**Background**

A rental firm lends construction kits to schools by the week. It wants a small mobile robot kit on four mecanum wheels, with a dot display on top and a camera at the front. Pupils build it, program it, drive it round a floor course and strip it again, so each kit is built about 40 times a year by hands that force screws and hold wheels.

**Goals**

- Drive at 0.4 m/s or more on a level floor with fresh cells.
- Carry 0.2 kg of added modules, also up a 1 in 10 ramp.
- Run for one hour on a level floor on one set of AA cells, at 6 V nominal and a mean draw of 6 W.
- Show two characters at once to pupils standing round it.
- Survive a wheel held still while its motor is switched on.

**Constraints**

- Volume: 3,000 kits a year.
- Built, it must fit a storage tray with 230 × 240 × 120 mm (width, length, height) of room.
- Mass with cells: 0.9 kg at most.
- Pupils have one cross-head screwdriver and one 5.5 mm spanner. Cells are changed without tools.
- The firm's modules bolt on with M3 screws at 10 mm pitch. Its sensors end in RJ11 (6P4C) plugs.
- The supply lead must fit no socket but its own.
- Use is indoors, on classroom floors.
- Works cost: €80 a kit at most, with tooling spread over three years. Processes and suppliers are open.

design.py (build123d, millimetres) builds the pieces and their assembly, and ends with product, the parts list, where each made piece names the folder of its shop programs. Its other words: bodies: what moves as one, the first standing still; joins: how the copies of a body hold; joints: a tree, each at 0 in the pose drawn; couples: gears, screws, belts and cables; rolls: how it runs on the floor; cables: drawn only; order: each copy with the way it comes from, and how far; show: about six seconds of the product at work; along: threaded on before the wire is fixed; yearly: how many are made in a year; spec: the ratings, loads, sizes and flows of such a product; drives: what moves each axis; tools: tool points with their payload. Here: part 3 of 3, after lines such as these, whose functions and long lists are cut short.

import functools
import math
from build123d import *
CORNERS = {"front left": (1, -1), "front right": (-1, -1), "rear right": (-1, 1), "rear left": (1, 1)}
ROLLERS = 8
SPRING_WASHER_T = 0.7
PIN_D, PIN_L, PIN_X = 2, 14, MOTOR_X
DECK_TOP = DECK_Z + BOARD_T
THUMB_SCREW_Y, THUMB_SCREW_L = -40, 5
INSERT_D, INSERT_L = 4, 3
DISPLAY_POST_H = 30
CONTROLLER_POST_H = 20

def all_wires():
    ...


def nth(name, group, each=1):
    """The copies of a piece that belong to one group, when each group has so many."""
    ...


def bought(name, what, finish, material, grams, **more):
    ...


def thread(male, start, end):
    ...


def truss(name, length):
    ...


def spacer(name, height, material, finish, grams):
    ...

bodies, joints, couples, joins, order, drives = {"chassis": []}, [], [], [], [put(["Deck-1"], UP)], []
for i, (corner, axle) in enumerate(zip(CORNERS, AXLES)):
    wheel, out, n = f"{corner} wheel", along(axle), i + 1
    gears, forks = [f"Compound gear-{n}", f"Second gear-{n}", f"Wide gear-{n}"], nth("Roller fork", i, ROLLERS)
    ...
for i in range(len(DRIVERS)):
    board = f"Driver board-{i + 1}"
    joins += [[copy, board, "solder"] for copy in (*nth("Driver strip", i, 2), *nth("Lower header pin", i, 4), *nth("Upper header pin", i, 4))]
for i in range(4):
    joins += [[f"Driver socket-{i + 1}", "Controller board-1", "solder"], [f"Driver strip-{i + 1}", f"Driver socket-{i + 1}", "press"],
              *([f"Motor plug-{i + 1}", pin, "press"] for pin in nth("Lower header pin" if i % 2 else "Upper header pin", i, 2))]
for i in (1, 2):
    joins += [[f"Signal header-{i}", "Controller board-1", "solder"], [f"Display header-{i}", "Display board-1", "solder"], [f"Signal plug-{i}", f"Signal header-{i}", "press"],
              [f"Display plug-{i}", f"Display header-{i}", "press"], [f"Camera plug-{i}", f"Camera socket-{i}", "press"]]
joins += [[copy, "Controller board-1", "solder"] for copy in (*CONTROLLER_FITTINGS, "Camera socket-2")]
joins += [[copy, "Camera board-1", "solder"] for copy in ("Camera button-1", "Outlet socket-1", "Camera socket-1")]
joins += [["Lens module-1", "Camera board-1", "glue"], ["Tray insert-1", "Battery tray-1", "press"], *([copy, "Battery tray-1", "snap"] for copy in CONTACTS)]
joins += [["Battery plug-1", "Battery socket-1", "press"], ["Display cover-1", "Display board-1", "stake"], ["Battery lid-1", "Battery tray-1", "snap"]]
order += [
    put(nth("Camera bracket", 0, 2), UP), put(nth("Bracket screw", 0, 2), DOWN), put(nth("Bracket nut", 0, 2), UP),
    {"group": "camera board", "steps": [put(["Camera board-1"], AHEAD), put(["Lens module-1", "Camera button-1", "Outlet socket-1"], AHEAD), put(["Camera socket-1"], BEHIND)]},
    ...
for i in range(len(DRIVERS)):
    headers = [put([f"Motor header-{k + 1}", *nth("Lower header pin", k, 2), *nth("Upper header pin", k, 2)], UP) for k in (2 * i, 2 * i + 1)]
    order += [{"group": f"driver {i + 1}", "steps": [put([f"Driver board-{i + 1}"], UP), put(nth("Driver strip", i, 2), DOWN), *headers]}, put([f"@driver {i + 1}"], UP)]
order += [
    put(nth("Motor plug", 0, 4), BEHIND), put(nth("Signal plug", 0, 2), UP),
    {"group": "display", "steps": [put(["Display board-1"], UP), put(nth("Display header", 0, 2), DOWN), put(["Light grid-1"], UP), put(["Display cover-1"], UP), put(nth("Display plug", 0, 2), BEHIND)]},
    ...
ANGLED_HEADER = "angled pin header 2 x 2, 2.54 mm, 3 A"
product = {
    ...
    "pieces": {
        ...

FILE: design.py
        **bought("Sensor jack", "modular jack RJ11 6P4C, angled, with two pegs, 1.5 A", "black plastic", "PA6", 1.8),
        **bought("Lamp socket", "JST XH socket B2B-XH-A, red, 3 A", "#c8403c plastic", "PA6", 0.25),
        **bought("Battery socket", "JST XH socket B3B-XH-A, 3 A", "white plastic", "PA6", 0.35),
        **bought("Outlet socket", "JST XH socket S2B-XH-A-1, side entry, 3 A", "white plastic", "PA6", 0.3),
        **bought("Battery plug", "JST XH plug XHP-3, contacts in ways 1 and 3, 3 A", "white plastic", "PA6", 0.25),
        **bought("Camera socket", "JST PH socket B4B-PH-K, 2 A", "white plastic", "PA6", 0.25),
        **bought("Camera plug", "JST PH plug PHR-4, 2 A", "white plastic", "PA6", 0.2),
        **bought("Driver socket", "socket strip 1 x 7, 2.0 mm, 2 A, with a keying plug in hole 3", "black plastic", "PA6", 0.3),
        **bought("Driver strip", "pin strip 1 x 7, 2.0 mm, 2 A, pin 3 left out", "black plastic", "brass", 0.2),
        **bought("Motor header", ANGLED_HEADER, "black plastic", "PA6", 0.1),
        **bought("Lower header pin", ANGLED_HEADER, "brass", "brass", 0.04),
        **bought("Upper header pin", ANGLED_HEADER, "brass", "brass", 0.06),
        **bought("Motor plug", "crimp plug 1 x 2, 2.54 mm, 3 A", "black plastic", "PA6", 0.25),
        **bought("Signal header", "JST PH shrouded header B3B-PH-K, 2 A", "white plastic", "PA6", 0.2),
        **bought("Display header", "JST PH shrouded header S3B-PH-K, side entry, 2 A", "white plastic", "PA6", 0.25),
        **bought("Signal plug", "JST PH plug PHR-3, 2 A", "white plastic", "PA6", 0.15),
        **bought("Display plug", "JST PH plug PHR-3, 2 A", "white plastic", "PA6", 0.15),
        **spacer("Display post", DISPLAY_POST_H, "brass", "nickel", 5.7),
        **spacer("Controller post", CONTROLLER_POST_H, "PA6", "black plastic", 0.5),
        **truss("Frame screw", 6), **truss("Post screw", 8), **truss("Board screw", 8), **truss("Ear screw", 6), **truss("Flange screw", 8), **truss("Bracket screw", 8), **truss("Horn screw", 6),
        **bought("Thumb screw", f"knurled thumb screw M3x{THUMB_SCREW_L}, DIN 464", "nickel", "steel", 3.5, threads=[thread(True, (0, 0, 0), (0, 0, -THUMB_SCREW_L))]),
        **bought("Wheel screw", "pan head screw M3x20, cross recess, with captive spring washer, JIS B 1188", "nickel", "steel", 1.3, threads=[thread(True, (0, 0, 0), (0, 0, SPRING_WASHER_T - 20))]),
        "Gear pin": {"bought": f"ISO2338 {PIN_D}x{PIN_L}"},
        "Case screw": {"bought": "TAPPING 2.2x33"},
        "Hub screw": {"bought": "TAPPING 2.2x6.5", "finish": "blackened steel"},
        "Camera screw": {"bought": "TAPPING 2.2x13"},
        "Wheel nut": {"bought": "ISO4032 M3"},
        "Tray insert": {"bought": f"INSERT M3x{INSERT_L}"},
        "Bracket nut": {"bought": "ISO10511 M3"},
    },
    "bodies": bodies,
    "joins": joins,
    "joints": joints,
    "couples": couples,
    "drives": drives,
    "rolls": {"along": [0, -1, 0], "wheels": [[f"{corner} wheel", *nth("Roller tread", i, ROLLERS)] for i, corner in enumerate(CORNERS)]},
    "tools": [{"on": "Deck-1", "at": [0, 0, DECK_TOP], "payload_kg": 0.2}],
    # Rails:
    #   VBAT  6 V from four alkaline AA cells; by the battery lead and the only three-way XH plug to the controller's fuse, main switch and polarity guard
    #   VM    5.3 V and 0.7 A on a level floor, 1.3 A with all four at rated torque, 2.2 A with all stalled; through four keyed sockets of one pin-out to two TB6612 (1.2 A a channel)
    #   +5V   0.3 A as a rule and 0.5 A at most, from the controller's regulator, whose input a step-up stage holds at 5.7 V while VM is over 2.5 V: microcontroller, drivers' logic, ports, display and camera
    #   +3V3, +2V8, +1V2  0.15 A from the camera board's regulators: its processor and the lens module
    # Loads:
    #   right motors: driver 1, motor plugs 1 (front) and 2 (rear); left motors: driver 2, motor plugs 3 (rear) and 4 (front); each bridge has a timer output of its own
    #   each motor's red lead passes a PTC fuse on its can, which cuts a stalled motor off before the can passes 75 C
    #   display: I2C clock and data, each with +5V and ground, on the two three-wire leads
    #   camera: +5V, ground and a serial pair in the four-core lead
    #   spare, with nothing plugged in: the controller's lamp socket, sensor jack and ports, and the 5 V outlet on the camera; every XH socket has plus on pin 1
    # There are no brakes, encoders or stop button: the main switch cuts the drives, and the drivers' pull-downs keep the bridges off during reset.
    "cables": all_wires(),
    "order": order,
    "show": [
        {"light": True, "seconds": 0.5},
        {"move": {"roll": 300}, "seconds": 2},
        {"move": {"roll": -100}, "seconds": 2.5},
        {"move": {"roll": 0}, "seconds": 1},
    ],
    # 6 W is the mean draw on a level floor, 1 A, at which the cells give 1 Ah; with all wheels at rated torque it is 10 W, for 25 minutes
    "spec": {"grams": 870, "volts": 6, "watts": 6, "run_hours": 1},
}
